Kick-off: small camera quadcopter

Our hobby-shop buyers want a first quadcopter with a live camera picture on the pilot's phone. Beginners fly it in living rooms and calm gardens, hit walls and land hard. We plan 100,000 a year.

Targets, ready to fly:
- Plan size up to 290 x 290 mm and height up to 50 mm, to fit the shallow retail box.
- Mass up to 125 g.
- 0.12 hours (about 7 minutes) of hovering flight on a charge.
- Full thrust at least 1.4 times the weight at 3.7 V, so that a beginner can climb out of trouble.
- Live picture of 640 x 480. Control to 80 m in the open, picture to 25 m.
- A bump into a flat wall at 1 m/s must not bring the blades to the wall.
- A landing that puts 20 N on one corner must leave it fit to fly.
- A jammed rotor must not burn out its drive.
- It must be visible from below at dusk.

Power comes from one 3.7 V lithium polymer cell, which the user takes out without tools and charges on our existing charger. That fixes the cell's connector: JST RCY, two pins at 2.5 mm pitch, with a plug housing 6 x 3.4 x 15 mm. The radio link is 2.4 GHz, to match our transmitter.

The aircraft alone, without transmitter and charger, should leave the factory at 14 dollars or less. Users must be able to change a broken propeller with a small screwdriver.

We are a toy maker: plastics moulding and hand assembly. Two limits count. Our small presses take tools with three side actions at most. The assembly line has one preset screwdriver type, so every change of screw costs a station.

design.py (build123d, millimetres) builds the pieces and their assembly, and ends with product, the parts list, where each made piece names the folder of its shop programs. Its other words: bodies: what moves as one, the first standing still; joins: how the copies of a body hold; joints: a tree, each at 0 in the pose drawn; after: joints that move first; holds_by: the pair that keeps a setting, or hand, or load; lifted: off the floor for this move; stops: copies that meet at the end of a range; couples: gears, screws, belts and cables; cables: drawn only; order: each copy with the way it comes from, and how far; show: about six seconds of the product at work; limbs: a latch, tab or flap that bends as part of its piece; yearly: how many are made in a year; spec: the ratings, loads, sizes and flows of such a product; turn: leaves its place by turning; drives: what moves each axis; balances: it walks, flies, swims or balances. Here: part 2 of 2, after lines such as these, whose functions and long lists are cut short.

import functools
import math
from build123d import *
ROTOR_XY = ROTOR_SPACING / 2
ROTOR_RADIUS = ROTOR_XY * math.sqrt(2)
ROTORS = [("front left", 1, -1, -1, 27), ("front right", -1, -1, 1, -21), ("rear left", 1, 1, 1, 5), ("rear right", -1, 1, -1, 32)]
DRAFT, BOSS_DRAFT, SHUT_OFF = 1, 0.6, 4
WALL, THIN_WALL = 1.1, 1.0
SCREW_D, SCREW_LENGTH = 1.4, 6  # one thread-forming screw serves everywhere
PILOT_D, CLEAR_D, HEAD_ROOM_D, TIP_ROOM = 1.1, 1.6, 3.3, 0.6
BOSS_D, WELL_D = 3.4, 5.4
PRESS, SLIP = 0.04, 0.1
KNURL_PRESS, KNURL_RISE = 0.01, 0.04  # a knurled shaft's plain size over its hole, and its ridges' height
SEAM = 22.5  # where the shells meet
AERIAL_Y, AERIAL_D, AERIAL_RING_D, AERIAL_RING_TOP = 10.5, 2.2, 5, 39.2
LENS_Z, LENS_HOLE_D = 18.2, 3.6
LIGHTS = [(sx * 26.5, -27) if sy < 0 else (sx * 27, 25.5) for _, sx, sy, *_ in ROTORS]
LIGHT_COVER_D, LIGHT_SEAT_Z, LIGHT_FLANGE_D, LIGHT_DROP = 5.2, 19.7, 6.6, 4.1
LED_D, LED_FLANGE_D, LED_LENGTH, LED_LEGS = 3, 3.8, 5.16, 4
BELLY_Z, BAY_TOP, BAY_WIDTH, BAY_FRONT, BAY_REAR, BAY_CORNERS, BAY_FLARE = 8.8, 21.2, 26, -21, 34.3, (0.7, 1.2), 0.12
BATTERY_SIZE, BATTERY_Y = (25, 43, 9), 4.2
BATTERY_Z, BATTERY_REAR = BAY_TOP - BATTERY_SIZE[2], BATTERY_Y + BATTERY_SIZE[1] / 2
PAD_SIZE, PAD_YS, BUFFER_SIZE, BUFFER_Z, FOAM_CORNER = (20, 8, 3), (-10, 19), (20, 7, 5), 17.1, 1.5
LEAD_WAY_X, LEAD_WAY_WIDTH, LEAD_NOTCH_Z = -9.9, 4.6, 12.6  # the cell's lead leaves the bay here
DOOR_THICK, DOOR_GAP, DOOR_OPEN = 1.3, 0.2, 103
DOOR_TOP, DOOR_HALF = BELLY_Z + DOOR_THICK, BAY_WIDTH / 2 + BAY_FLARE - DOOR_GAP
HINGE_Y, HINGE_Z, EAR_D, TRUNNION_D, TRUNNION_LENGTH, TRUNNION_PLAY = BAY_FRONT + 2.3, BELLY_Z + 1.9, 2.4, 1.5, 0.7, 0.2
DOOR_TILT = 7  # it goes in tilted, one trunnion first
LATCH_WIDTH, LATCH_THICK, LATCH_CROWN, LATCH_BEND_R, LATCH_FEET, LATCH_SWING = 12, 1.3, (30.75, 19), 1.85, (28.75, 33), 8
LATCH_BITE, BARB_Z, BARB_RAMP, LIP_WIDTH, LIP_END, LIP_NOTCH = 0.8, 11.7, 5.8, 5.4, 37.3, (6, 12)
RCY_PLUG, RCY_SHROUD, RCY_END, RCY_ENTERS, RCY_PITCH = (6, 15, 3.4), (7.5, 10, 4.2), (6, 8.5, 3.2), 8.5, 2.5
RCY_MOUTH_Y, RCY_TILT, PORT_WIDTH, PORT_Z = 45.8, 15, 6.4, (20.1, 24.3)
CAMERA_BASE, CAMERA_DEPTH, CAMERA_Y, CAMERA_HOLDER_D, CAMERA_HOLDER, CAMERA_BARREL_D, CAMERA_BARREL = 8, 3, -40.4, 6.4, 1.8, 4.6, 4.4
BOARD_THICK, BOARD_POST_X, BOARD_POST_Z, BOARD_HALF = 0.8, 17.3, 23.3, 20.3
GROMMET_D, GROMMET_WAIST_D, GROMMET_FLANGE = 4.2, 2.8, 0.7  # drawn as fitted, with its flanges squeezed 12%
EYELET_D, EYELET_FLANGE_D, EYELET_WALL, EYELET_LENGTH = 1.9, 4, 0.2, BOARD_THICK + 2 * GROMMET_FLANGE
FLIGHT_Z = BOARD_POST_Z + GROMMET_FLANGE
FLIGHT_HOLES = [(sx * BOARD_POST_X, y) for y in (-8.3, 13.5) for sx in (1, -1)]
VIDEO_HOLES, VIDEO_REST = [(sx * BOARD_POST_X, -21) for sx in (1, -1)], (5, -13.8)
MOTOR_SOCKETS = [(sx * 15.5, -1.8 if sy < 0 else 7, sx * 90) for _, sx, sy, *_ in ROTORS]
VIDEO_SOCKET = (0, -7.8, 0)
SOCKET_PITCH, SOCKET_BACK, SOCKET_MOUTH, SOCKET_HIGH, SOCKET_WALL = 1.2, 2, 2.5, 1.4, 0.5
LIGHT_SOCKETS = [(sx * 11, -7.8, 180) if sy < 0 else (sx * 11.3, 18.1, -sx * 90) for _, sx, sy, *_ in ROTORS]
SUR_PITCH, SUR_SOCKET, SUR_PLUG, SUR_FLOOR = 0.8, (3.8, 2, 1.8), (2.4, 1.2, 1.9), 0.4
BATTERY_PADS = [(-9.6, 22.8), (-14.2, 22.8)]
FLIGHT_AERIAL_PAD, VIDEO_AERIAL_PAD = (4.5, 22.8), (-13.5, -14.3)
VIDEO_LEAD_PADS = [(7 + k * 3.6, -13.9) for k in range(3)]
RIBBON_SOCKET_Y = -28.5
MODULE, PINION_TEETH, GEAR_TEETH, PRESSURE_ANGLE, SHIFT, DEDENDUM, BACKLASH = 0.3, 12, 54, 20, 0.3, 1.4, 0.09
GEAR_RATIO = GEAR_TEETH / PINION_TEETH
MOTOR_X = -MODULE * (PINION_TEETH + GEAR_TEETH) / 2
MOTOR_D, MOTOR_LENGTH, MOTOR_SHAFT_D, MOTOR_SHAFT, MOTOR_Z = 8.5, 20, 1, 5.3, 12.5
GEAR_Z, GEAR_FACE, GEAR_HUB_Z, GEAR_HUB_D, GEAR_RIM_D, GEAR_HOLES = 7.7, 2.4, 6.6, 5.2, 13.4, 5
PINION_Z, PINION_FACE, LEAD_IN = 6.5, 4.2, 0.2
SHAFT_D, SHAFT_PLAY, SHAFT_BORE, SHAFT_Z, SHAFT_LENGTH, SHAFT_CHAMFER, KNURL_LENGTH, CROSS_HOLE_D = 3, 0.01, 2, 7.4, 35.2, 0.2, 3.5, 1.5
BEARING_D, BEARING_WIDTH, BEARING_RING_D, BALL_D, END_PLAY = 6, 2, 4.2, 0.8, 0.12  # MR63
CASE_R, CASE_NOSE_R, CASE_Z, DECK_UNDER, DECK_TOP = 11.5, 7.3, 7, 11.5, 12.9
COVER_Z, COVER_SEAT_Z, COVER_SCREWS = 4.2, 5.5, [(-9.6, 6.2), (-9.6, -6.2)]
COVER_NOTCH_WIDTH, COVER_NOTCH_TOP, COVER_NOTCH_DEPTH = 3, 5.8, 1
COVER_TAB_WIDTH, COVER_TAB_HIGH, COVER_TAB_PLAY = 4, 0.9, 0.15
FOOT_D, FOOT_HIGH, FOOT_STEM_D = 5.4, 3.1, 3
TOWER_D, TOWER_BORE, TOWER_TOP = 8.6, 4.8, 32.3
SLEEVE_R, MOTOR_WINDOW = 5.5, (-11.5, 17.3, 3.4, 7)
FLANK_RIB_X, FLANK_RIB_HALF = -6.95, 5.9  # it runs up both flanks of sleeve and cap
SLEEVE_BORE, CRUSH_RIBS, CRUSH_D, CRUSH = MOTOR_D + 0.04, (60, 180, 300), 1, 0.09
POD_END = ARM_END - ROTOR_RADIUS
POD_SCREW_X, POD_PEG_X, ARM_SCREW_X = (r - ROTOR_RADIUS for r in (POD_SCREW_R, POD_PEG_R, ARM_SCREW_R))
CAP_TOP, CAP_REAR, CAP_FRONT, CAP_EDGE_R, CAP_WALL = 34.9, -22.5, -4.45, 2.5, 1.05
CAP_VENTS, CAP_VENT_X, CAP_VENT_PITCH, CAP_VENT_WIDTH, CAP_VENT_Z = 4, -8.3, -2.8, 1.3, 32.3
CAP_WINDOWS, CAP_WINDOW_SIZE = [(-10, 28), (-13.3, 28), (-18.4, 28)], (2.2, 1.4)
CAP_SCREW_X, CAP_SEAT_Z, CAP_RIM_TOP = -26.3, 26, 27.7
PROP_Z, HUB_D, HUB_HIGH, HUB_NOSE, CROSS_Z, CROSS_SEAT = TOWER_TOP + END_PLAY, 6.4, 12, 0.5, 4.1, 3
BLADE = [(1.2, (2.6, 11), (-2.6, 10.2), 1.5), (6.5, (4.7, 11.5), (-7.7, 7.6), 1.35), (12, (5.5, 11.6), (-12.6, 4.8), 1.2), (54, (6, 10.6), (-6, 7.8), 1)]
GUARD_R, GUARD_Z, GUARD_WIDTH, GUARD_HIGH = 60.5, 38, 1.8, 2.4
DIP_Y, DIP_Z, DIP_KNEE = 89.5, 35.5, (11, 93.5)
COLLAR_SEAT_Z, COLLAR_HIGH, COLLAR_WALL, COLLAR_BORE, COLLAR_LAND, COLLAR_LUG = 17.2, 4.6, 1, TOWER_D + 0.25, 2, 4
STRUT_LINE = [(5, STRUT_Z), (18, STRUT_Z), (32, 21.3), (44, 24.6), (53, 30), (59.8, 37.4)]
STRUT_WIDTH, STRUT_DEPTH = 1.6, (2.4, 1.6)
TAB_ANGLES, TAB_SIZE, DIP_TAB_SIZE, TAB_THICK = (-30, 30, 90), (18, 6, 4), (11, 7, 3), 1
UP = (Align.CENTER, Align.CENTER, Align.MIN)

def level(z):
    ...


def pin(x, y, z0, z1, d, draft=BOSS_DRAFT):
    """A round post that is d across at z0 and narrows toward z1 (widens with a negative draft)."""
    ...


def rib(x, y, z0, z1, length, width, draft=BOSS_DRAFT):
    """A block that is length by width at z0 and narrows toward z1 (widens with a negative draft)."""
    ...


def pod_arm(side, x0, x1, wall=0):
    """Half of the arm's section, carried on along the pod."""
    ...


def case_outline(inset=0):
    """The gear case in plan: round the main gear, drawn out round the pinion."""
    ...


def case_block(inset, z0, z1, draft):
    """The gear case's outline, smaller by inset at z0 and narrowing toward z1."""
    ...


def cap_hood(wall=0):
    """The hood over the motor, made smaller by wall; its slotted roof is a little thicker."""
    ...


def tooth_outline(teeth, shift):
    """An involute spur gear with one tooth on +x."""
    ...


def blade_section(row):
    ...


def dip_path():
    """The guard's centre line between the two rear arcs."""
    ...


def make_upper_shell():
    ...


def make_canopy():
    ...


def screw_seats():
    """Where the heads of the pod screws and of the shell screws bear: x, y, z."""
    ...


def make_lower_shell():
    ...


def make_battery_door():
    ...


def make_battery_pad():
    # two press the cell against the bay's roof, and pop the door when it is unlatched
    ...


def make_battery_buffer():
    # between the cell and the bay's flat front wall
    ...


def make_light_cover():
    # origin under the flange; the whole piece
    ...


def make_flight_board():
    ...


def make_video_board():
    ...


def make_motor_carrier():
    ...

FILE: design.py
def make_motor_cap():
    with BuildPart() as room:
        add(cap_hood(CAP_WALL))
        add(pod_arm(1, POD_END - 1, CAP_REAR + 6, WALL))
        add(pin(CAP_SCREW_X, 0, CAP_SEAT_Z - WALL, CAP_TOP, WELL_D - 0.2, -BOSS_DRAFT), mode=Mode.SUBTRACT)
        # pads that keep the motor down
        add([pin(CAP_VENT_X + k * CAP_VENT_PITCH, 0, MOTOR_Z + MOTOR_LENGTH + 0.05, CAP_TOP, 1.3, -BOSS_DRAFT) for k in (0.5, 1.5)], mode=Mode.SUBTRACT)
    with BuildPart() as cap:
        add(cap_hood())
        add(pod_arm(1, POD_END + 0.1, CAP_REAR + 5))
        add(rib(FLANK_RIB_X, 0, SEAM, CAP_VENT_Z - 1, WALL + 0.1, 2 * FLANK_RIB_HALF))
        add(pin(CAP_SCREW_X, 0, CAP_RIM_TOP, CAP_SEAT_Z - 0.5, WELL_D - 0.3, -5))
        add(room, mode=Mode.SUBTRACT)
        add([pin(CAP_SCREW_X, 0, CAP_SEAT_Z, CAP_RIM_TOP, HEAD_ROOM_D, -BOSS_DRAFT), pin(CAP_SCREW_X, 0, CAP_SEAT_Z, SEAM, CLEAR_D, 0)], mode=Mode.SUBTRACT)
        with Locations(*[(CAP_VENT_X + k * CAP_VENT_PITCH, 0, CAP_VENT_Z) for k in range(CAP_VENTS)]):
            Box(CAP_VENT_WIDTH, 3 * SLEEVE_R, 5, align=UP, mode=Mode.SUBTRACT)
        with BuildSketch(Plane.XZ):
            with Locations(*CAP_WINDOWS):
                RectangleRounded(*CAP_WINDOW_SIZE, 0.4)
        extrude(amount=SLEEVE_R + 1, both=True, mode=Mode.SUBTRACT)
    return cap.part


def cover_notches():
    """A notch in the gear cover's lower edge at each end."""
    return [rib(x, 0, COVER_NOTCH_TOP, FOOT_HIGH, 2 * COVER_NOTCH_DEPTH, COVER_NOTCH_WIDTH, -SHUT_OFF) for x in (CASE_R, MOTOR_X - CASE_NOSE_R)]


def make_gear_cover():
    floor = COVER_Z + THIN_WALL
    with BuildPart() as room:
        add(case_block(WALL, CASE_Z, floor, 6))
        add([pin(x, y, CASE_Z, COVER_Z, WELL_D - 0.3, -BOSS_DRAFT) for x, y in COVER_SCREWS], mode=Mode.SUBTRACT)
    with BuildPart() as cover:
        add(case_block(0, CASE_Z, COVER_Z, 6))
        chamfer(faces().sort_by(Axis.Z)[0].edges(), 0.8)
        add(pin(0, 0, COVER_Z, FOOT_HIGH, FOOT_D + 2.6, 40))
        add(room, mode=Mode.SUBTRACT)
        # four tabs centre it in the case; up to the rim they are one with the wall
        for inset, top in ((WALL / 2, CASE_Z), (WALL + COVER_TAB_PLAY, CASE_Z + COVER_TAB_HIGH)):
            with BuildSketch(level(floor)):
                add(case_outline(inset))
                add(case_outline(WALL + COVER_TAB_PLAY + THIN_WALL), mode=Mode.SUBTRACT)
                with BuildSketch(mode=Mode.INTERSECT):
                    Rectangle(4 * CASE_R, COVER_TAB_WIDTH)
                    Rectangle(COVER_TAB_WIDTH, 4 * CASE_R)
            extrude(amount=top - floor)
        add(cover_notches(), mode=Mode.SUBTRACT)
        # screw seats, the foot's socket, and holes that let grit out
        with BuildSketch(level(COVER_SEAT_Z)):
            for x, y in COVER_SCREWS:
                SlotCenterPoint((x - 1, y + math.copysign(2, y)), (x, y), HEAD_ROOM_D)
        extrude(amount=-COVER_SEAT_Z, mode=Mode.SUBTRACT)
        with BuildSketch():
            with Locations(*COVER_SCREWS):
                Circle(CLEAR_D / 2)
            Circle(FOOT_STEM_D / 2)
            with PolarLocations(6.8, 4, -108, 288):
                Circle(1.6)
        extrude(amount=CASE_Z, mode=Mode.SUBTRACT)
    return cover.part


def make_main_gear():
    # origin at the lower end of the hub; the whole piece
    teeth_z, hub_high = GEAR_Z - GEAR_HUB_Z, DECK_UNDER - END_PLAY - GEAR_HUB_Z
    with BuildPart() as gear:
        extrude(Pos(0, 0, teeth_z) * tooth_outline(GEAR_TEETH, -SHIFT), GEAR_FACE)
        for z, way in ((teeth_z, 1), (teeth_z + GEAR_FACE, -1)):
            add(pin(0, 0, z, z + way * (GEAR_FACE - THIN_WALL) / 2, GEAR_RIM_D, 10), mode=Mode.SUBTRACT)
        Cylinder(GEAR_HUB_D / 2, hub_high - 0.4, align=UP)
        fillet(edges().filter_by(lambda e: abs(e.center().Z - teeth_z - GEAR_FACE / 2) < THIN_WALL * 0.6 and e.is_closed), 0.3)
        Cylinder(BEARING_RING_D / 2, hub_high, align=UP)
        with PolarLocations((GEAR_HUB_D + GEAR_RIM_D) / 4, GEAR_HOLES):
            Cylinder(1.3, hub_high, align=UP, mode=Mode.SUBTRACT)
        # the shaft is pressed down to the floor of the bore, which sets the rotor's end play
        add([pin(0, 0, SHAFT_Z - GEAR_HUB_Z, hub_high, SHAFT_D - PRESS, 0), pin(0, 0, hub_high, hub_high - 2 * LEAD_IN, SHAFT_D + 2 * LEAD_IN, 35)], mode=Mode.SUBTRACT)
    return gear.part


def make_pinion():
    with BuildPart() as pinion:
        extrude(tooth_outline(PINION_TEETH, SHIFT), PINION_FACE)
        # it is pressed on until the motor's shaft meets the floor of the bore
        add([pin(0, 0, MOTOR_Z - MOTOR_SHAFT - PINION_Z, PINION_FACE, MOTOR_SHAFT_D - KNURL_PRESS, 0), pin(0, 0, PINION_FACE, PINION_FACE - 2 * LEAD_IN, MOTOR_SHAFT_D + 2 * LEAD_IN, 30)], mode=Mode.SUBTRACT)
    return pinion.part


def make_rotor_shaft():
    # bright tube, drawn to size for two MR63 bearings
    # the main gear's seat is knurled, and drawn plain
    with BuildPart() as shaft:
        Cylinder((SHAFT_D - SHAFT_PLAY) / 2, SHAFT_LENGTH, align=UP)
        chamfer(edges().filter_by(GeomType.CIRCLE), SHAFT_CHAMFER)
        Cylinder(SHAFT_BORE / 2, SHAFT_LENGTH, align=UP, mode=Mode.SUBTRACT)
        with Locations((0, 0, PROP_Z + CROSS_Z - SHAFT_Z)):
            Cylinder(CROSS_HOLE_D / 2, 2 * SHAFT_D, rotation=(90, 0, 0), mode=Mode.SUBTRACT)
    return shaft.part


def make_propeller(hand):
    """hand 1 lifts as it turns anticlockwise, seen from above; -1 is its mirror image."""
    with BuildPart() as blade:
        add(Solid.make_loft([blade_section(row) for row in BLADE[:3]]))
        add(Solid.make_loft([blade_section(row) for row in BLADE[2:]]))
    with BuildPart() as propeller:
        add(pin(0, 0, HUB_HIGH, HUB_NOSE, HUB_D + 0.2))
        fillet(edges().filter_by(GeomType.CIRCLE).sort_by(Axis.Z)[-1], 1.2)
        Cylinder(BEARING_RING_D / 2 + 0.1, HUB_NOSE, align=UP)
        with PolarLocations(0, 2):
            add(blade.part if hand > 0 else blade.part.mirror(Plane.YZ))
        add([pin(0, 0, 0, SHAFT_Z + SHAFT_LENGTH - PROP_Z + 0.2, SHAFT_D + 0.15, 0.5), pin(0, 0, 0, HUB_HIGH, SHAFT_BORE, 0)], mode=Mode.SUBTRACT)
        # cross screw: a seat for its head, and a pilot through both walls
        with BuildSketch(Plane.XZ.offset(CROSS_SEAT)):
            with Locations((0, CROSS_Z)):
                Circle(HEAD_ROOM_D / 2)
        extrude(amount=1, mode=Mode.SUBTRACT)
        with Locations((0, 0, CROSS_Z)):
            Cylinder(PILOT_D / 2, HUB_D + 1, rotation=(90, 0, 0), mode=Mode.SUBTRACT)
    return propeller.part


def make_propeller_a():
    return make_propeller(-1)


def make_propeller_b():
    return make_propeller(1)


# ================================================================ guard
def make_guard():
    with BuildSketch() as rail:
        RectangleRounded(GUARD_WIDTH, GUARD_HIGH, 0.6)
    section = lambda plane: (plane * rail.sketch).wire()
    line, inner = Edge.make_spline(STRUT_LINE), COLLAR_BORE / 2
    with BuildSketch(Plane.XZ) as strut:
        with BuildLine():
            depth = lambda t: STRUT_DEPTH[0] + (STRUT_DEPTH[1] - STRUT_DEPTH[0]) * t * t
            sides = [Spline([line @ (k / 8) + (line % (k / 8)).rotate(Axis.Z, s * 90) * depth(k / 8) / 2.1 for k in range(9)]) for s in (1, -1)]
            Line(sides[0] @ 0, sides[1] @ 0)
            Line(sides[0] @ 1, sides[1] @ 1)
        make_face()
    with BuildPart() as lobe:
        # half a ring, three struts, and a closed collar round the tower
        add(Solid.revolve(Face(section(Plane((0, -GUARD_R, GUARD_Z), x_dir=(0, 1, 0), z_dir=(1, 0, 0)))), 180, Axis.Z))
        with PolarLocations(0, 3, -90, 270):
            add(extrude(strut.sketch, STRUT_WIDTH / 2, both=True, mode=Mode.PRIVATE))
        add(pin(0, 0, COLLAR_SEAT_Z, SEAM - 0.05, COLLAR_BORE + 2 * COLLAR_WALL, 0))
        # a lug on its inner side stands up under the motor cap, which keeps the collar on its seat
        with BuildSketch(level(COLLAR_SEAT_Z + COLLAR_HIGH)):
            Circle(inner + 2 * COLLAR_WALL)
            Rectangle(2 * inner, COLLAR_LUG, align=(Align.MAX, Align.CENTER), mode=Mode.SUBTRACT)
        extrude(amount=2, mode=Mode.SUBTRACT)
        add([pin(0, 0, COLLAR_SEAT_Z, SEAM, COLLAR_BORE, 0), pin(0, 0, COLLAR_SEAT_Z, COLLAR_SEAT_Z + 0.5, COLLAR_BORE + 0.4, 30)], mode=Mode.SUBTRACT)
        # three lands in its bore grip the tower, and the collar springs between them
        with BuildSketch(level(COLLAR_SEAT_Z + 0.5)):
            with PolarLocations(inner, len(CRUSH_RIBS), CRUSH_RIBS[0]):
                Rectangle(COLLAR_WALL, COLLAR_LAND)
            Circle((TOWER_D - CRUSH) / 2, mode=Mode.SUBTRACT)
        extrude(amount=COLLAR_HIGH - 0.5)
    with BuildPart() as dip:
        path = dip_path()
        ways = [Vector((path % (k / 14)).X, (path % (k / 14)).Y).normalized() for k in range(15)]
        add(Solid.make_loft([section(Plane(path @ (k / 14), x_dir=Vector(0, 0, 1).cross(way), z_dir=way)) for k, way in enumerate(ways)]))
        with BuildSketch(level(DIP_Z - TAB_THICK / 2 + 0.1)):
            long, short, high = DIP_TAB_SIZE
            Polygon((0, DIP_Y), (long / 2, DIP_Y + 1.1), (short / 2, DIP_Y + high + 0.75), (-short / 2, DIP_Y + high + 0.75), (-long / 2, DIP_Y + 1.1), align=None)
        extrude(amount=TAB_THICK)
    with BuildPart() as tab:
        with BuildSketch(level(GUARD_Z - TAB_THICK / 2)):
            long, short, high = TAB_SIZE
            Polygon((GUARD_R - 1, -long / 2), (GUARD_R + high, -short / 2), (GUARD_R + high, short / 2), (GUARD_R - 1, long / 2), align=None)
            Circle(GUARD_R, mode=Mode.SUBTRACT)
        extrude(amount=TAB_THICK)
    with BuildPart() as guard:
        with PolarLocations(ROTOR_RADIUS, len(ROTORS), 45):
            add(lobe.part)
        with PolarLocations(0, len(ROTORS)):
            add(dip.part)
        with Locations(*[Location((sx * ROTOR_XY, sy * ROTOR_XY, 0), sy * (90 + sx * (angle - 90))) for _, sx, sy, *_ in ROTORS for angle in TAB_ANGLES]):
            add(tab.part)
    return guard.part


# ================================================================ bought parts
def turned(*profile):
    with BuildPart() as part:
        with BuildSketch(Plane.XZ):
            Polygon(*profile, align=None)
        revolve(axis=Axis.Z)
    return part.part


def knurl(d, z, length, ridges):
    """The ridges of a straight knurl on a shaft that is d across."""
    with BuildPart() as part:
        with BuildSketch(level(z)):
            with PolarLocations(d / 2, ridges):
                Polygon((-0.1, -0.15), (KNURL_RISE, 0), (-0.1, 0.15), align=None)
        extrude(amount=length)
    return part.solids()


def make_screw():
    r = SCREW_D / 2
    with BuildPart() as screw:
        add(turned((0, -SCREW_LENGTH), (0.15, -SCREW_LENGTH), (r, 1.12 - SCREW_LENGTH), (r, 0), (1.35, 0), (1.35, 0.67), (0.95, 1.16), (0, 1.16)))
        with BuildSketch(level(0.55)):
            Rectangle(1.5, 0.35)
            Rectangle(0.35, 1.5)
        extrude(amount=1, mode=Mode.SUBTRACT)
    return screw.part


def make_motor_stator():
    """Can, end cap and fixed central magnet of an 8520 coreless motor; its shaft points down."""
    r, bore = MOTOR_D / 2, MOTOR_SHAFT_D / 2 + 0.02
    return turned((bore, 0), (r - 0.3, 0), (r, 0.3), (r, MOTOR_LENGTH), (0, MOTOR_LENGTH), (0, 18.6), (bore, 18.6), (bore, 17.5), (r - 0.45, 17.5),
                  (r - 0.45, 1.2), (3, 1.2), (3, 15.5), (bore, 15.5))


def make_motor_rotor():
    """Shaft, commutator plate and hollow winding; the shaft's end is knurled for the pinion."""
    r = MOTOR_SHAFT_D / 2
    with BuildPart() as rotor:
        add(turned((0, -MOTOR_SHAFT), (r - 0.15, -MOTOR_SHAFT), (r, 0.15 - MOTOR_SHAFT), (r, 15.7), (3.15, 15.7), (3.15, 2), (3.65, 2), (3.65, 16.8), (r, 16.8), (r, 18.5), (0, 18.5)))
        add(knurl(MOTOR_SHAFT_D, 0.6 - MOTOR_SHAFT, 2.4, 8))
    return rotor.part


def make_bearing_ring(outer):
    """The outer ring with its row of balls, or the inner ring with its race."""
    inside, outside = (BEARING_RING_D + 0.7, BEARING_D) if outer else (SHAFT_D, BEARING_RING_D)
    with BuildPart() as ring:
        Cylinder(outside / 2, BEARING_WIDTH, align=UP)
        Cylinder(inside / 2, BEARING_WIDTH, align=UP, mode=Mode.SUBTRACT)
        with Locations((0, 0, BEARING_WIDTH / 2)):
            Torus((SHAFT_D + BEARING_D) / 4, BALL_D / 2 + (0 if outer else 0.02), mode=Mode.ADD if outer else Mode.SUBTRACT)
    return ring.part


def make_foot():
    r, neck = FOOT_STEM_D / 2, COVER_Z + THIN_WALL
    with BuildPart() as foot:
        add(turned((0, 0), (FOOT_D / 2 - 0.3, 0), (FOOT_D / 2, FOOT_HIGH), (r, FOOT_HIGH), (r, neck), (r + 0.4, neck), (r - 0.3, neck + 0.9), (0, neck + 0.9)))
        fillet(edges().filter_by(GeomType.CIRCLE).sort_by(Axis.Z)[0], 1.3)
    return foot.part


def make_grommet():
    bore, waist, r, top = EYELET_D / 2, GROMMET_WAIST_D / 2, GROMMET_D / 2, GROMMET_FLANGE + BOARD_THICK
    return turned((bore, 0), (r, 0), (r, GROMMET_FLANGE), (waist, GROMMET_FLANGE), (waist, top), (r, top), (r, top + GROMMET_FLANGE), (bore, top + GROMMET_FLANGE))


def make_eyelet():
    """The screw clamps it onto the post, and it sets the grommet's squeeze."""
    bore, r, flange, top = EYELET_D / 2 - EYELET_WALL, EYELET_D / 2, EYELET_FLANGE_D / 2, EYELET_LENGTH + EYELET_WALL
    return turned((bore, 0), (r, 0), (r, EYELET_LENGTH), (flange, EYELET_LENGTH), (flange, top), (bore, top))


def make_light():
    with BuildPart() as led:
        Cylinder(LED_D / 2, LED_LENGTH, align=UP)
        fillet(edges().sort_by(Axis.Z)[-1], LED_D / 2 - 0.1)
        Cylinder(LED_FLANGE_D / 2, 1, align=UP)
        with Locations((1.25, 0), (-1.25, 0)):
            Box(0.5, 0.5, LED_LEGS, align=(Align.CENTER, Align.CENTER, Align.MAX))
    return led.part


def make_battery():
    with BuildPart() as battery:
        Box(*BATTERY_SIZE, align=UP)
        fillet(edges(), 1.5)
    return battery.part


def make_battery_plug():
    """The red JST RCY housing on the cell's lead; two bevels key it. Its origin is the socket's mouth, and its wires leave along +y."""
    width, length, thick = RCY_PLUG
    with BuildPart() as plug:
        with BuildSketch(Plane.XZ.offset(RCY_ENTERS)):
            Rectangle(width, thick)
            chamfer(vertices().group_by(Axis.Y)[-1], 0.7)
        extrude(amount=-length)
        chamfer(faces().sort_by(Axis.Y)[0].edges(), 0.3)
    return plug.part


def make_battery_socket():
    """Its mate on the flight board's lead, with the same origin."""
    with BuildPart() as socket:
        Box(*RCY_SHROUD, align=(Align.CENTER, Align.MAX, Align.CENTER))
        chamfer(faces().sort_by(Axis.Y)[-1].edges(), 0.3)
        with Locations((0, -RCY_SHROUD[1], 0)):
            Box(*RCY_END, align=(Align.CENTER, Align.MAX, Align.CENTER))
        add(make_battery_plug(), mode=Mode.SUBTRACT)
    return socket.part


def make_camera():
    """Its origin is the front of its base; it looks along -y."""
    with BuildPart() as camera:
        Box(CAMERA_BASE, CAMERA_DEPTH, CAMERA_BASE, align=(Align.CENTER, Align.MIN, Align.CENTER))
        for d, length in ((CAMERA_HOLDER_D, CAMERA_HOLDER), (CAMERA_BARREL_D, CAMERA_BARREL)):
            with BuildSketch(Plane.XZ):
                Circle(d / 2)
            extrude(amount=length)
        chamfer(edges().sort_by(Axis.Y)[0], 0.5)
        with Locations((0, -CAMERA_BARREL - 0.8, 0)):
            Sphere(1.2, mode=Mode.SUBTRACT)
    return camera.part


def make_socket(pins):
    with BuildPart() as socket:
        with Locations((0, -SOCKET_MOUTH, 0)):
            Box((pins + 1.5) * SOCKET_PITCH, SOCKET_MOUTH + SOCKET_BACK, SOCKET_HIGH, align=(Align.CENTER, Align.MIN, Align.MIN))
        add(make_plug(pins), mode=Mode.SUBTRACT)
    return socket.part


def make_plug(pins):
    """It drops into its socket from above; its shoulders key it."""
    width = (pins + 1.5) * SOCKET_PITCH - 2 * SOCKET_WALL
    with BuildPart() as plug:
        with BuildSketch(level(0.3)):
            with Locations((0, -SOCKET_MOUTH)):
                Rectangle(width - 0.8, 2, align=(Align.CENTER, Align.MIN))
            with Locations((0, SOCKET_WALL - SOCKET_MOUTH)):
                Rectangle(width, SOCKET_MOUTH + SOCKET_BACK - 2 * SOCKET_WALL, align=(Align.CENTER, Align.MIN))
        extrude(amount=SOCKET_HIGH - 0.1)
    return plug.part


def make_light_plug():
    """It is pushed down into its socket, and its wires leave upward; two bevels key it."""
    with BuildPart() as plug:
        with BuildSketch(level(SUR_FLOOR)):
            Rectangle(*SUR_PLUG[:2])
            chamfer(vertices().group_by(Axis.Y)[-1], 0.3)
        extrude(amount=SUR_PLUG[2])
    return plug.part


def make_light_socket():
    with BuildPart() as socket:
        Box(*SUR_SOCKET, align=UP)
        add(make_light_plug(), mode=Mode.SUBTRACT)
    return socket.part


# ================================================================ places
PODS = [Location((sx * ROTOR_XY, sy * ROTOR_XY, 0), math.degrees(math.atan2(sy, sx))) for _, sx, sy, *_ in ROTORS]
SPINS = [Location((sx * ROTOR_XY, sy * ROTOR_XY, 0), angle) for _, sx, sy, _, angle in ROTORS]
MOTORS = [pod * Pos(MOTOR_X, 0, MOTOR_Z) for pod in PODS]
BEARINGS = [pod * Pos(0, 0, z) for pod in PODS for z in (DECK_UNDER, TOWER_TOP - BEARING_WIDTH)]
FLIGHT_TOP, VIDEO_TOP = FLIGHT_Z + BOARD_THICK, BOARD_POST_Z + BOARD_THICK
LED_Z = LIGHT_SEAT_Z + THIN_WALL + 1.2
RCY_AT = Location((0, RCY_MOUTH_Y, SEAM), (-RCY_TILT, 0, 0))
FROM_BELOW = Rot(180, 0, 0)
on_flight_board = lambda x, y, turn: Location((x, y, FLIGHT_TOP), turn)

if __name__ == "__main__":
    carrier, cap, gear_cover, foot = make_motor_carrier(), make_motor_cap(), make_gear_cover(), make_foot()
    gear, pinion, shaft, screw = make_main_gear(), make_pinion(), make_rotor_shaft(), make_screw()
    stator, rotor, propeller_a, propeller_b = make_motor_stator(), make_motor_rotor(), make_propeller_a(), make_propeller_b()
    inner_ring, outer_ring = make_bearing_ring(outer=False), make_bearing_ring(outer=True)
    pad, eyelet, light_socket, light_plug = make_battery_pad(), make_eyelet(), make_light_socket(), make_light_plug()
    light, light_cover, grommet, socket, plug = make_light(), make_light_cover(), make_grommet(), make_socket(2), make_plug(2)
    assembly = Compound(children=[
        Location((0, 0, 0)) * make_lower_shell(),  # Lower shell-1
        Location((0, 0, 0)) * make_upper_shell(),  # Upper shell-1
        Location((0, 0, 0)) * make_canopy(),  # Canopy-1
        Location((0, 0, 0)) * make_guard(),  # Guard-1
        Location((0, 0, 0)) * make_battery_door(),  # Battery door-1
        *[Pos(0, y, DOOR_TOP) * pad for y in PAD_YS],  # Battery pad
        Location((0, BAY_FRONT, BUFFER_Z), (-90, 0, 0)) * make_battery_buffer(),  # Battery buffer-1
        Location((0, BATTERY_Y, BATTERY_Z)) * make_battery(),  # Battery-1
        RCY_AT * make_battery_plug(),  # Battery plug-1
        RCY_AT * make_battery_socket(),  # Battery socket-1
        Location((0, 0, FLIGHT_Z)) * make_flight_board(),  # Flight board-1
        Location((0, 0, BOARD_POST_Z)) * make_video_board(),  # Video board-1
        Location((0, CAMERA_Y, LENS_Z)) * make_camera(),  # Camera-1
        *[Pos(x, y, BOARD_POST_Z) * grommet for x, y in FLIGHT_HOLES],  # Grommet
        *[Pos(x, y, BOARD_POST_Z) * eyelet for x, y in FLIGHT_HOLES],  # Eyelet
        *[on_flight_board(*at) * socket for at in MOTOR_SOCKETS],  # Socket
        *[on_flight_board(*at) * plug for at in MOTOR_SOCKETS],  # Plug
        *[on_flight_board(*at) * light_socket for at in LIGHT_SOCKETS],  # Light socket
        *[on_flight_board(*at) * light_plug for at in LIGHT_SOCKETS],  # Light plug
        on_flight_board(*VIDEO_SOCKET) * make_socket(3),  # Video socket-1
        on_flight_board(*VIDEO_SOCKET) * make_plug(3),  # Video plug-1
        *[Pos(x, y, LIGHT_SEAT_Z) * light_cover for x, y in LIGHTS],  # Light cover
        *[Location((x, y, LED_Z), math.degrees(math.atan2(y, x)) + 90) * FROM_BELOW * light for x, y in LIGHTS],  # Light
        *[pod * carrier for pod in PODS],  # Motor carrier
        *[pod * cap for pod in PODS],  # Motor cap
        *[pod * gear_cover for pod in PODS],  # Gear cover
        *[pod * foot for pod in PODS],  # Foot
        *[MOTORS[k] * stator for k in (0, 3)],  # Motor A stator
        *[MOTORS[k] * rotor for k in (0, 3)],  # Motor A rotor
        *[MOTORS[k] * stator for k in (1, 2)],  # Motor B stator
        *[MOTORS[k] * rotor for k in (1, 2)],  # Motor B rotor
        *[pod * Pos(MOTOR_X, 0, PINION_Z) * pinion for pod in PODS],  # Pinion
        *[pod * Location((0, 0, GEAR_HUB_Z), 180 / GEAR_TEETH) * gear for pod in PODS],  # Main gear
        *[at * outer_ring for at in BEARINGS],  # Bearing outer ring
        *[at * inner_ring for at in BEARINGS],  # Bearing inner ring
        *[spin * Pos(0, 0, SHAFT_Z) * shaft for spin in SPINS],  # Rotor shaft
        SPINS[0] * Pos(0, 0, PROP_Z) * propeller_a,  # Red propeller A-1
        SPINS[1] * Pos(0, 0, PROP_Z) * propeller_b,  # Red propeller B-1
        SPINS[2] * Pos(0, 0, PROP_Z) * propeller_b,  # Black propeller B-1
        SPINS[3] * Pos(0, 0, PROP_Z) * propeller_a,  # Black propeller A-1
        *[spin * Location((0, -CROSS_SEAT, PROP_Z + CROSS_Z), (90, 0, 0)) * screw for spin in SPINS],  # Propeller screw
        *[pod * Pos(CAP_SCREW_X, 0, CAP_SEAT_Z) * screw for pod in PODS],  # Cap screw
        *[pod * Pos(x, y, COVER_SEAT_Z) * FROM_BELOW * screw for pod in PODS for x, y in COVER_SCREWS],  # Cover screw
        *[Pos(*seat) * FROM_BELOW * screw for seat in screw_seats()[:len(PODS)]],  # Pod screw
        *[Pos(*seat) * FROM_BELOW * screw for seat in screw_seats()[len(PODS):]],  # Shell screw
        *[Pos(x, y, BOARD_POST_Z + EYELET_LENGTH + EYELET_WALL) * screw for x, y in FLIGHT_HOLES],  # Board screw
        *[Pos(x, y, VIDEO_TOP) * screw for x, y in VIDEO_HOLES],  # Board screw
    ])


# ================================================================ wiring
# Supply rails
#   VBAT    3.7 V (3.0 to 4.2), 5.1 A in hover and 9 A at peak: the cell, through its own protection board (which reads the thermistor), 0.5 mm2 leads and
#           the red plug in the tail, to the flight board's J1 and its shunt R22. The cell is taken out to be charged.
#   +3V0    3.0 V, 40 mA: regulator U4 on the flight board, for controller U1, motion sensor U2, radio U3 and current amplifier U5.
#   +4V     4 V, 330 mA: step-up converter U5 on the video board, which holds it down to a cell of 2.5 V.
#   +3V3    3.3 V, 330 mA; +2V8, 30 mA; +1V2, 30 mA: regulators behind it, for the video board's processor and the camera.
# Loads
#   Motors  2.1 A peak each: transistors Q1 to Q4 with freewheel diodes, sockets J2 to J5, one pair down each arm.
#           A blocked motor would draw 6 A. U1 reads the shunt, and stops all four when they take 2 A more than their throttle calls for, for 0.2 s.
#   Lights  10 mA each: transistor Q5, the smaller sockets J6 to J9, one pair of AWG 32 down each arm.
#   Video   0.5 A at most, and the shutter line: socket J10, three wires to the video board; the camera hangs on its ribbon.
#   There is no brake, encoder or stop button: closing the throttle stops the motors, and pulling the red plug isolates the craft.
MOTOR_WIRE, LIGHT_WIRE, VIDEO_WIRE, BATTERY_WIRE, AERIAL_WIRE, RIBBON = 0.7, 0.4, 0.5, 1.8, 0.7, 0.2


def spot(place, point):
    return (place * Pos(*point)).position


def heading(place, way):
    return spot(place, way) - place.position


def cable(d, colour, points, first=None, last=None):
    """A wire through points, on the circle through each one and its neighbours; first and last are its directions where it leaves and enters a housing."""
    points = [Vector(p) for p in points]
    runs = [b - a for a, b in zip(points, points[1:])]
    ways = [(a / a.dot(a) + b / b.dot(b)).normalized() for a, b in zip(runs, runs[1:])]
    on_circle = lambda run, way: run * (2 * run.dot(way) / run.dot(run)) - way
    ways = [first or on_circle(runs[0], ways[0]), *ways, last or on_circle(runs[-1], ways[-1])]
    return {"d": d, "finish": f"{colour} plastic", "through": [["frame", [round(v, 2) for v in p], [round(v, 3) for v in w]] for p, w in zip(points, ways)]}


def plugged(d, colour, points, socket, across):
    """A wire that ends in a board plug."""
    place = on_flight_board(*socket)
    return cable(d, colour, [*points, spot(place, (across, -SOCKET_MOUTH, 0.95))], last=heading(place, (0, 1, 0)))


# the wires' ways through the left arms, by end (-1 is the front) and lane (1 is the arm's outer side)
MOTOR_WAYS = {(-1, 1): [(29.6, -23.5, 23.7), (25.5, -14, 24.6), (22.8, -6, 25.3), (21, -2.4, 25.7)],
              (-1, -1): [(24.6, -29.8, 23.3), (22.7, -25, 23.5), (22.4, -15, 24.6), (21.6, -7, 25.6), (20.3, -3.4, 25.7)],
              (1, 1): [(30.3, 23.4, 23.6), (26.5, 17, 24.5), (23.2, 11.5, 25.2), (21, 7.6, 25.7)],
              (1, -1): [(24.8, 28.6, 23.3), (23, 23.5, 23.6), (22.3, 16.5, 24.7), (21.3, 12, 25.6), (20.3, 8.8, 25.7)]}
LIGHT_WAYS = {(-1, 1): [(22.5, -19.5, 26.2), (18.5, -15, 26.8), (14, -10.4, 28.5), (12.4, -8.8, 28.8)], (-1, -1): [(21.5, -21.5, 26.4), (17.5, -16.3, 26.9), (13, -10.8, 28.5), (11.5, -8.9, 28.8)],
              (1, 1): [(23.6, 20.2, 25.8), (18, 18.3, 27), (12.8, 17.7, 28.9)], (1, -1): [(23, 21.6, 25.8), (18, 19.3, 27), (12.8, 18.5, 28.9)]}
# the battery's leads, plus (-1) and minus (1): round under the tail, and from the socket to the flight board
CELL_WAYS = {-1: [(-10.8, 33.8, 11.6), (-10.4, 41.8, 9.8), (-10.4, 49.7, 8.1), (-7.6, 56.5, 10.7), (-3.5, 57.5, 16.3)],
             1: [(-8.8, 33.9, 11.6), (-8.4, 42, 9.9), (-8.2, 49.8, 8.2), (-5.2, 56.5, 10.8), (-1, 57.5, 16.5)]}
SOCKET_WAYS = {-1: [(-2.6, 24.2, 27.8), (-5.9, 22.2, 27.1)], 1: [(-0.6, 23.3, 28.5), (-4.9, 20.9, 28.7), (-9.9, 21.1, 27.5)]}
VIDEO_WAYS = [[(5.6, -13.6, 26.3), (2.6, -12.6, 26.3)], [(8.5, -14.6, 27), (3, -14, 27), (0.6, -12.4, 26.2)], [(12, -15.2, 27), (7, -16, 27.8), (1.5, -15, 27.2), (-0.8, -12.6, 26.2)]]

def motor_wire(k, lane, colours):
    """colours: plus, which goes to pin 1, and minus."""
    _, sx, sy, *_ = ROTORS[k]
    side, top = -lane * sx * sy, MOTOR_Z + MOTOR_LENGTH + MOTOR_WIRE / 2
    in_pod = [(-11.3, 2, top), (-14.5, 2, top), (-17.8, 2.1, top - 2.8), (-18.6, 2.4, 25.6), (-21.8, 2.8, 22.9), (-25.5, 3, 22.9), (POD_END, 3, 23.1), (POD_PEG_X, 3.1, 23), (ARM_SCREW_X, 2.9, 23.1)]
    way = [spot(PODS[k], (x, side * y, z)) for x, y, z in in_pod] + [(sx * x, y, z) for x, y, z in MOTOR_WAYS[sy, lane]]
    return plugged(MOTOR_WIRE, colours[side > 0], way, MOTOR_SOCKETS[k], side * SOCKET_PITCH / 2)


def light_wire(k, lane):
    _, sx, sy, *_ = ROTORS[k]
    x, y = LIGHTS[k]
    at, side = Location((x, y, LED_Z), math.degrees(math.atan2(y, x))), -lane * sx * sy
    way = [spot(at, (-0.25, side * 1.25, 3.4))] + [(sx * x, y, z) for x, y, z in LIGHT_WAYS[sy, lane]]
    on_plug = spot(on_flight_board(*LIGHT_SOCKETS[k]), (-side * SUR_PITCH / 2, 0, SUR_FLOOR + SUR_PLUG[2]))
    return cable(LIGHT_WIRE, ("green", "red")[side > 0], [*way, on_plug], last=Vector(0, 0, -1))


def battery_wires(side, colour):
    """From the cell to its plug, and from the socket to the flight board."""
    x, inward = side * RCY_PITCH / 2, heading(RCY_AT, (0, -1, 0))
    to_plug = [(LEAD_WAY_X + side * BATTERY_WIRE * 0.55, BATTERY_REAR, 14), *CELL_WAYS[side], spot(RCY_AT, (x, RCY_PLUG[1] - RCY_ENTERS, 0))]
    to_board = [spot(RCY_AT, (x, -RCY_SHROUD[1] - RCY_END[1], 0)), *SOCKET_WAYS[side], (*BATTERY_PADS[side > 0], FLIGHT_TOP + 0.7)]
    return [cable(BATTERY_WIRE, colour, to_plug, last=inward), cable(BATTERY_WIRE, colour, to_board, first=inward)]


CABLES = [motor_wire(k, lane, ("red", "blue") if row[3] < 0 else ("white", "black")) for k, row in enumerate(ROTORS) for lane in (1, -1)]
CABLES += [light_wire(k, lane) for k in range(len(ROTORS)) for lane in (1, -1)]
CABLES += battery_wires(-1, "red") + battery_wires(1, "black")
CABLES += [plugged(VIDEO_WIRE, colour, [(*VIDEO_LEAD_PADS[k], VIDEO_TOP), *VIDEO_WAYS[k]], VIDEO_SOCKET, (1 - k) * SOCKET_PITCH) for k, colour in enumerate(("red", "yellow", "black"))]
# two quarter-wave aerials, each with one free end, and the camera's ribbon
CABLES += [cable(AERIAL_WIRE, "white", [(*FLIGHT_AERIAL_PAD, FLIGHT_TOP), (3.8, 20.3, 29.5), (0.8, 13, 32.8), (-0.3, AERIAL_Y, 36.5), (0.4, AERIAL_Y, 39.1), (3, AERIAL_Y, 40.2), (7, AERIAL_Y, 38.9)]),
           cable(AERIAL_WIRE, "grey", [(*VIDEO_AERIAL_PAD, VIDEO_TOP), (-13.9, -17.5, 26.2), (-16, -24, 26.2), (-19.5, -29.5, 24.6), (-24.5, -34.5, 23.4), (-28.5, -37.3, 23)]),
           cable(RIBBON, "orange", [(0, CAMERA_Y + CAMERA_DEPTH, LENS_Z + 3), (0, -36, 22.2), (0, -35.2, 24), (0, -34, VIDEO_TOP + 0.7), (0, RIBBON_SOCKET_Y - 4.4, VIDEO_TOP + 0.7)])]

# ================================================================ product
SILVER, RED, BLACK = "#c9ccd2 paint", "#e0322c plastic", "#2a2e35 plastic"
MOTOR_NAME = "coreless DC motor 8520, 3.7 V 2.1 A, 50000 rpm, 0.45 ohm, with knurled shaft and suppression capacitor, {} seen from the shaft's end"
BEARING_NAME = "ball bearing MR63 3 x 6 x 2"
SCREW_NAME = f"TAPPING {SCREW_D}x{SCREW_LENGTH}"
POD_NUMBERS = range(1, len(ROTORS) + 1)
MOTOR_COPIES = ["Motor A {}-1", "Motor B {}-1", "Motor B {}-2", "Motor A {}-2"]
PROPELLERS = ["Red propeller A-1", "Red propeller B-1", "Black propeller B-1", "Black propeller A-1"]
copies = lambda name, count, first=1: [f"{name}-{k}" for k in range(first, first + count)]
pair = lambda name, n: copies(name, 2, 2 * n - 1)
ABOVE, BELOW = [0, 0, 1], [0, 0, -1]


def pod_steps(n):
    stator, rotor = (MOTOR_COPIES[n - 1].format(part) for part in ("stator", "rotor"))
    (lower_outer, upper_outer), (lower_inner, upper_inner) = pair("Bearing outer ring", n), pair("Bearing inner ring", n)
    return [{"group": f"motor {n}", "steps": [{"put": [stator, rotor]}, {"put": [f"Pinion-{n}"], "from": BELOW, "travel": 8}]},
            {"group": f"shaft {n}", "steps": [{"put": [f"Main gear-{n}"]}, {"put": [f"Rotor shaft-{n}"], "from": ABOVE, "travel": 8}]},
            {"group": f"cover {n}", "steps": [{"put": [f"Gear cover-{n}"]}, {"put": [f"Foot-{n}"], "from": BELOW, "travel": 6}]},
            {"group": f"pod {n}", "steps": [
                {"put": [f"Motor carrier-{n}"]},
                {"put": [lower_outer, lower_inner], "from": BELOW, "travel": 10},
                {"put": [upper_outer, upper_inner], "from": ABOVE, "travel": 6},
                {"put": [f"@motor {n}"], "from": ABOVE, "travel": 30},
                {"put": [f"@shaft {n}"], "from": BELOW, "travel": 40},
                {"put": [f"@cover {n}"], "from": BELOW, "travel": 8},
                {"put": pair("Cover screw", n), "from": BELOW, "travel": 12}]}]


product = {
    "name": "Camera quadcopter (toy)",
    "yearly": 100000,
    "pieces": {
        "Lower shell": {"folder": "lower_shell", "material": "ABS", "finish": SILVER},
        "Upper shell": {"folder": "upper_shell", "material": "ABS", "finish": SILVER},
        "Canopy": {"folder": "canopy", "material": "PC", "finish": "#14171c plastic"},
        "Guard": {"folder": "guard", "material": "PP", "finish": "#767b86 plastic"},
        "Battery door": {"folder": "battery_door", "material": "ABS", "finish": "#c9ccd2 plastic"},
        "Battery pad": {"folder": "battery_pad", "material": "foam", "finish": "black foam"},
        "Battery buffer": {"folder": "battery_buffer", "material": "foam", "finish": "black foam"},
        "Motor carrier": {"folder": "motor_carrier", "material": "ABS", "finish": SILVER},
        "Motor cap": {"folder": "motor_cap", "material": "ABS", "finish": SILVER},
        "Gear cover": {"folder": "gear_cover", "material": "ABS", "finish": SILVER},
        "Main gear": {"folder": "main_gear", "material": "acetal (POM)", "finish": BLACK},
        "Pinion": {"folder": "pinion", "material": "PA6", "finish": "white plastic"},
        "Rotor shaft": {"folder": "rotor_shaft", "material": "stainless steel 304", "finish": "stainless steel"},
        "Red propeller A": {"folder": "propeller_a", "material": "PP", "finish": RED},
        "Black propeller A": {"folder": "propeller_a", "material": "PP", "finish": BLACK},
        "Red propeller B": {"folder": "propeller_b", "material": "PP", "finish": RED},
        "Black propeller B": {"folder": "propeller_b", "material": "PP", "finish": BLACK},
        "Light cover": {"folder": "light_cover", "material": "PC", "finish": "clear"},
        "Flight board": {"folder": "flight_board", "material": "FR4", "finish": "green"},
        "Video board": {"folder": "video_board", "material": "FR4", "finish": "red"},
        **{f"Motor {kind} {part}": {"bought": MOTOR_NAME.format(timing), "material": material, "finish": "steel", "grams": grams}
           for kind, timing in (("A", "clockwise"), ("B", "anticlockwise")) for part, material, grams in (("stator", "steel", 4.2), ("rotor", "steel", 0.6))},
        "Bearing outer ring": {"bought": BEARING_NAME, "material": "bearing steel 100Cr6", "finish": "steel", "grams": 0.14},
        "Bearing inner ring": {"bought": BEARING_NAME, "material": "bearing steel 100Cr6", "finish": "steel", "grams": 0.06},
        "Battery": {"bought": "lithium polymer pouch battery 3.7 V 0.75 Ah 20C, with protection board and thermistor", "material": "aluminium", "finish": "aluminium", "grams": 18.5},
        "Battery plug": {"bought": "JST RCY two-pin connector pair, 2.5 mm pitch", "material": "PA6", "finish": RED, "grams": 0.35},
        "Battery socket": {"bought": "JST RCY two-pin connector pair, 2.5 mm pitch", "material": "PA6", "finish": RED, "grams": 0.4},
        "Camera": {"bought": "camera module OV2640 with JPEG encoder, run at 640 x 480, with 66 degree lens and 24-way ribbon, 2.8 V", "material": "PC", "finish": "black plastic", "grams": 0.5},
        "Light": {"bought": "LED 3", "finish": "clear"},
        "Socket": {"bought": "Molex Pico-EZmate connector pair, 2 pins, 3 A", "material": "PA6", "finish": "black plastic", "grams": 0.03},
        "Plug": {"bought": "Molex Pico-EZmate connector pair, 2 pins, 3 A", "material": "PA6", "finish": "white plastic", "grams": 0.02},
        "Light socket": {"bought": "JST SUR connector pair, top entry, 2 pins, 0.8 mm pitch, 0.5 A", "material": "PA6", "finish": "white plastic", "grams": 0.02},
        "Light plug": {"bought": "JST SUR connector pair, top entry, 2 pins, 0.8 mm pitch, 0.5 A", "material": "PA6", "finish": "white plastic", "grams": 0.01},
        "Video socket": {"bought": "Molex Pico-EZmate connector pair, 3 pins, 3 A", "material": "PA6", "finish": "black plastic", "grams": 0.04},
        "Video plug": {"bought": "Molex Pico-EZmate connector pair, 3 pins, 3 A", "material": "PA6", "finish": "white plastic", "grams": 0.03},
        "Grommet": {"bought": "silicone damping grommet for a 2.8 mm hole", "material": "silicone", "finish": "blue rubber", "grams": 0.03},
        "Eyelet": {"bought": f"flanged brass eyelet {EYELET_D} x {EYELET_LENGTH:.1f}", "material": "brass C260", "finish": "brass", "grams": 0.04},
        "Foot": {"bought": "push-in rubber foot for a 3 mm hole", "material": "rubber", "finish": "black rubber", "grams": 0.09},
        **{f"{use} screw": {"bought": SCREW_NAME} for use in ("Propeller", "Cap", "Cover", "Pod", "Shell", "Board")},
    },
    "bodies": {
        "frame": ["Lower shell-1"],
        # the bearings' inner rings are a slip fit, and the shaft takes them along by friction
        **{f"{row[0]} rotor": [PROPELLERS[n - 1], f"Rotor shaft-{n}", f"Main gear-{n}", f"Propeller screw-{n}", *pair("Bearing inner ring", n)] for n, row in zip(POD_NUMBERS, ROTORS)},
        **{f"{row[0]} motor": [MOTOR_COPIES[n - 1].format("rotor"), f"Pinion-{n}"] for n, row in zip(POD_NUMBERS, ROTORS)},
        "door": ["Battery door-1", *copies("Battery pad", 2)],
    },
    "joins": [
        ["Battery door-1", "Lower shell-1", "snap"], ["Canopy-1", "Upper shell-1", "glue"], ["Camera-1", "Lower shell-1", "glue"],
        ["Battery buffer-1", "Lower shell-1", "glue"], *[[pad_copy, "Battery door-1", "glue"] for pad_copy in copies("Battery pad", 2)],
        ["Video socket-1", "Flight board-1", "solder"], *[[socket_copy, "Flight board-1", "solder"] for socket_copy in copies("Socket", 4) + copies("Light socket", 4)],
        *[join for n in POD_NUMBERS for join in (
            [MOTOR_COPIES[n - 1].format("stator"), f"Motor carrier-{n}", "press"], [f"Pinion-{n}", MOTOR_COPIES[n - 1].format("rotor"), "press"],
            [f"Main gear-{n}", f"Rotor shaft-{n}", "press"], *[[ring, f"Motor carrier-{n}", "press"] for ring in pair("Bearing outer ring", n)],
            [f"Foot-{n}", f"Gear cover-{n}", "snap"], [f"Motor carrier-{n}", "Lower shell-1", "press"], ["Guard-1", f"Motor carrier-{n}", "press"],
            [f"Light cover-{n}", "Lower shell-1", "glue"], [f"Light-{n}", f"Light cover-{n}", "glue"])],
    ],
    "joints": [
        *[{"name": f"{row[0]} rotor", "type": "hinge", "on": "frame", "moves": f"{row[0]} rotor", "at": list(spot(pod, (0, 0, DECK_TOP))), "axis": [0, 0, row[3]]} for row, pod in zip(ROTORS, PODS)],
        *[{"name": f"{row[0]} motor", "type": "hinge", "on": "frame", "moves": f"{row[0]} motor", "at": list(motor.position), "axis": [0, 0, row[3]]} for row, motor in zip(ROTORS, MOTORS)],
        {"name": "door", "type": "hinge", "on": "frame", "moves": "door", "at": [0, HINGE_Y, HINGE_Z], "axis": [-1, 0, 0], "range": [0, DOOR_OPEN],
         "after": {"latch": LATCH_SWING}, "holds_by": ["Battery door-1", "Lower shell-1"], "lifted": True},
    ],
    "limbs": [{"name": "latch", "of": "Battery door-1", "box": [[-LATCH_WIDTH / 2 - 0.1, LATCH_CROWN[0], BELLY_Z - 1], [LATCH_WIDTH / 2 + 0.1, LIP_END + 1, BAY_TOP]],
               "at": [0, LATCH_CROWN[0], LATCH_CROWN[1] + 1], "axis": [-1, 0, 0], "range": [0, LATCH_SWING]}],
    "stops": [{"joint": "door", "at": at, "between": ["Battery door-1", "Lower shell-1"]} for at in (0, DOOR_OPEN)],
    "couples": [{"follows": f"{row[0]} motor", "drive": f"{row[0]} rotor", "ratio": -GEAR_RATIO, "between": [f"Pinion-{n}", f"Main gear-{n}"]} for n, row in zip(POD_NUMBERS, ROTORS)],
    # 0.9 mN m lasting (1.4 A) and 1.35 at peak (2.1 A) from the motor, through 4.5 to 1 at 86%. The craft hovers at about 5600 rpm, on 2.8 mN m.
    # With 0.07 ohm in cell and leads, full throttle gives 7800 rpm and 1.9 times the weight from a full cell, 7100 rpm and 1.6 times at 3.7 V
    "drives": [{"joint": f"{row[0]} rotor", "by": [motor.format("stator"), motor.format("rotor")], "rated": 0.0035, "peak": 0.0052, "speed": 7800 * 6} for row, motor in zip(ROTORS, MOTOR_COPIES)],
    "balances": True,
    "cables": CABLES,
    "order": [
        *[step for n in POD_NUMBERS for step in pod_steps(n)],
        {"group": "flight board", "steps": [
            {"put": ["Flight board-1"]},
            # the sockets are reflowed with the board's other parts, and the grommets are pinched through their holes
            {"put": [*copies("Socket", 4), *copies("Light socket", 4), "Video socket-1"], "from": ABOVE, "travel": 4},
            {"put": copies("Grommet", 4), "from": ABOVE, "travel": 4},
            {"put": copies("Eyelet", 4), "from": ABOVE, "travel": 4}]},
        {"group": "top", "steps": [{"put": ["Upper shell-1"]}, {"put": ["Canopy-1"], "from": ABOVE, "travel": 14}]},
        {"group": "door", "steps": [{"put": ["Battery door-1"]}, {"put": copies("Battery pad", 2), "from": ABOVE, "travel": 12}]},
        {"put": ["Lower shell-1"]},
        {"put": ["Battery buffer-1"], "path": [[0, 3, 0], [0, 0, -16]]},
        {"put": copies("Light cover", 4), "from": ABOVE, "travel": 10},
        {"put": copies("Light", 4), "from": ABOVE, "travel": 10},
        {"put": ["Camera-1"], "from": ABOVE, "travel": 12},
        {"put": ["Video board-1"], "from": ABOVE, "travel": 8},
        {"put": ["@flight board"], "from": ABOVE, "travel": 8},
        {"put": copies("Board screw", 6), "from": ABOVE, "travel": 10},
        *[{"put": [f"@pod {n}"], "from": ABOVE, "travel": 30} for n in POD_NUMBERS],
        {"put": copies("Pod screw", 4), "from": BELOW, "travel": 12},
        # each plug comes on the lead of its motor, light or board, and the battery socket on that of the flight board
        {"put": [*copies("Plug", 4), *copies("Light plug", 4), "Video plug-1", "Battery socket-1"], "from": ABOVE, "travel": 10},
        {"put": ["@top"], "from": ABOVE, "travel": 25},
        {"put": copies("Shell screw", 6), "from": BELOW, "travel": 20},
        {"put": ["Guard-1"], "from": ABOVE, "travel": 30},
        {"put": copies("Motor cap", 4), "from": ABOVE, "travel": 20},
        {"put": copies("Cap screw", 4), "from": ABOVE, "travel": 18},
        {"put": PROPELLERS, "from": ABOVE, "travel": 14},
        *[{"put": [f"Propeller screw-{n}"], "from": list(heading(spin, (0, -1, 0))), "travel": 8} for n, spin in zip(POD_NUMBERS, SPINS)],
        # the user fits the battery last, through the open door
        {"put": ["Battery-1"], "from": BELOW, "travel": 22},
        {"put": ["@door"], "turn": {"at": [-DOOR_HALF, HINGE_Y, BELLY_Z], "axis": [0, 1, 0], "angle": DOOR_TILT}, "path": [[TRUNNION_LENGTH, 0, 0], [0, 0, -24]]},
        {"put": ["Battery plug-1"], "from": list(heading(RCY_AT, (0, 1, 0))), "travel": 14},
    ],
    "show": [{"light": True, "seconds": 0.4}] + [{"move": {f"{row[0]} rotor": angle for row, angle in zip(ROTORS, angles)}, "seconds": 1.5, "steady": steady}
             for angles, steady in (((360,) * 4, False), ((1440,) * 4, True), ((2340, 2340, 2700, 2700), True), ((3600, 3240, 3600, 3960), True))],
    "spec": {"grams": 102, "size": [260, 260, 45], "volts": 3.7, "watts": 18, "run_hours": 0.12, "rpm": 7800, "use": "toy"},
}
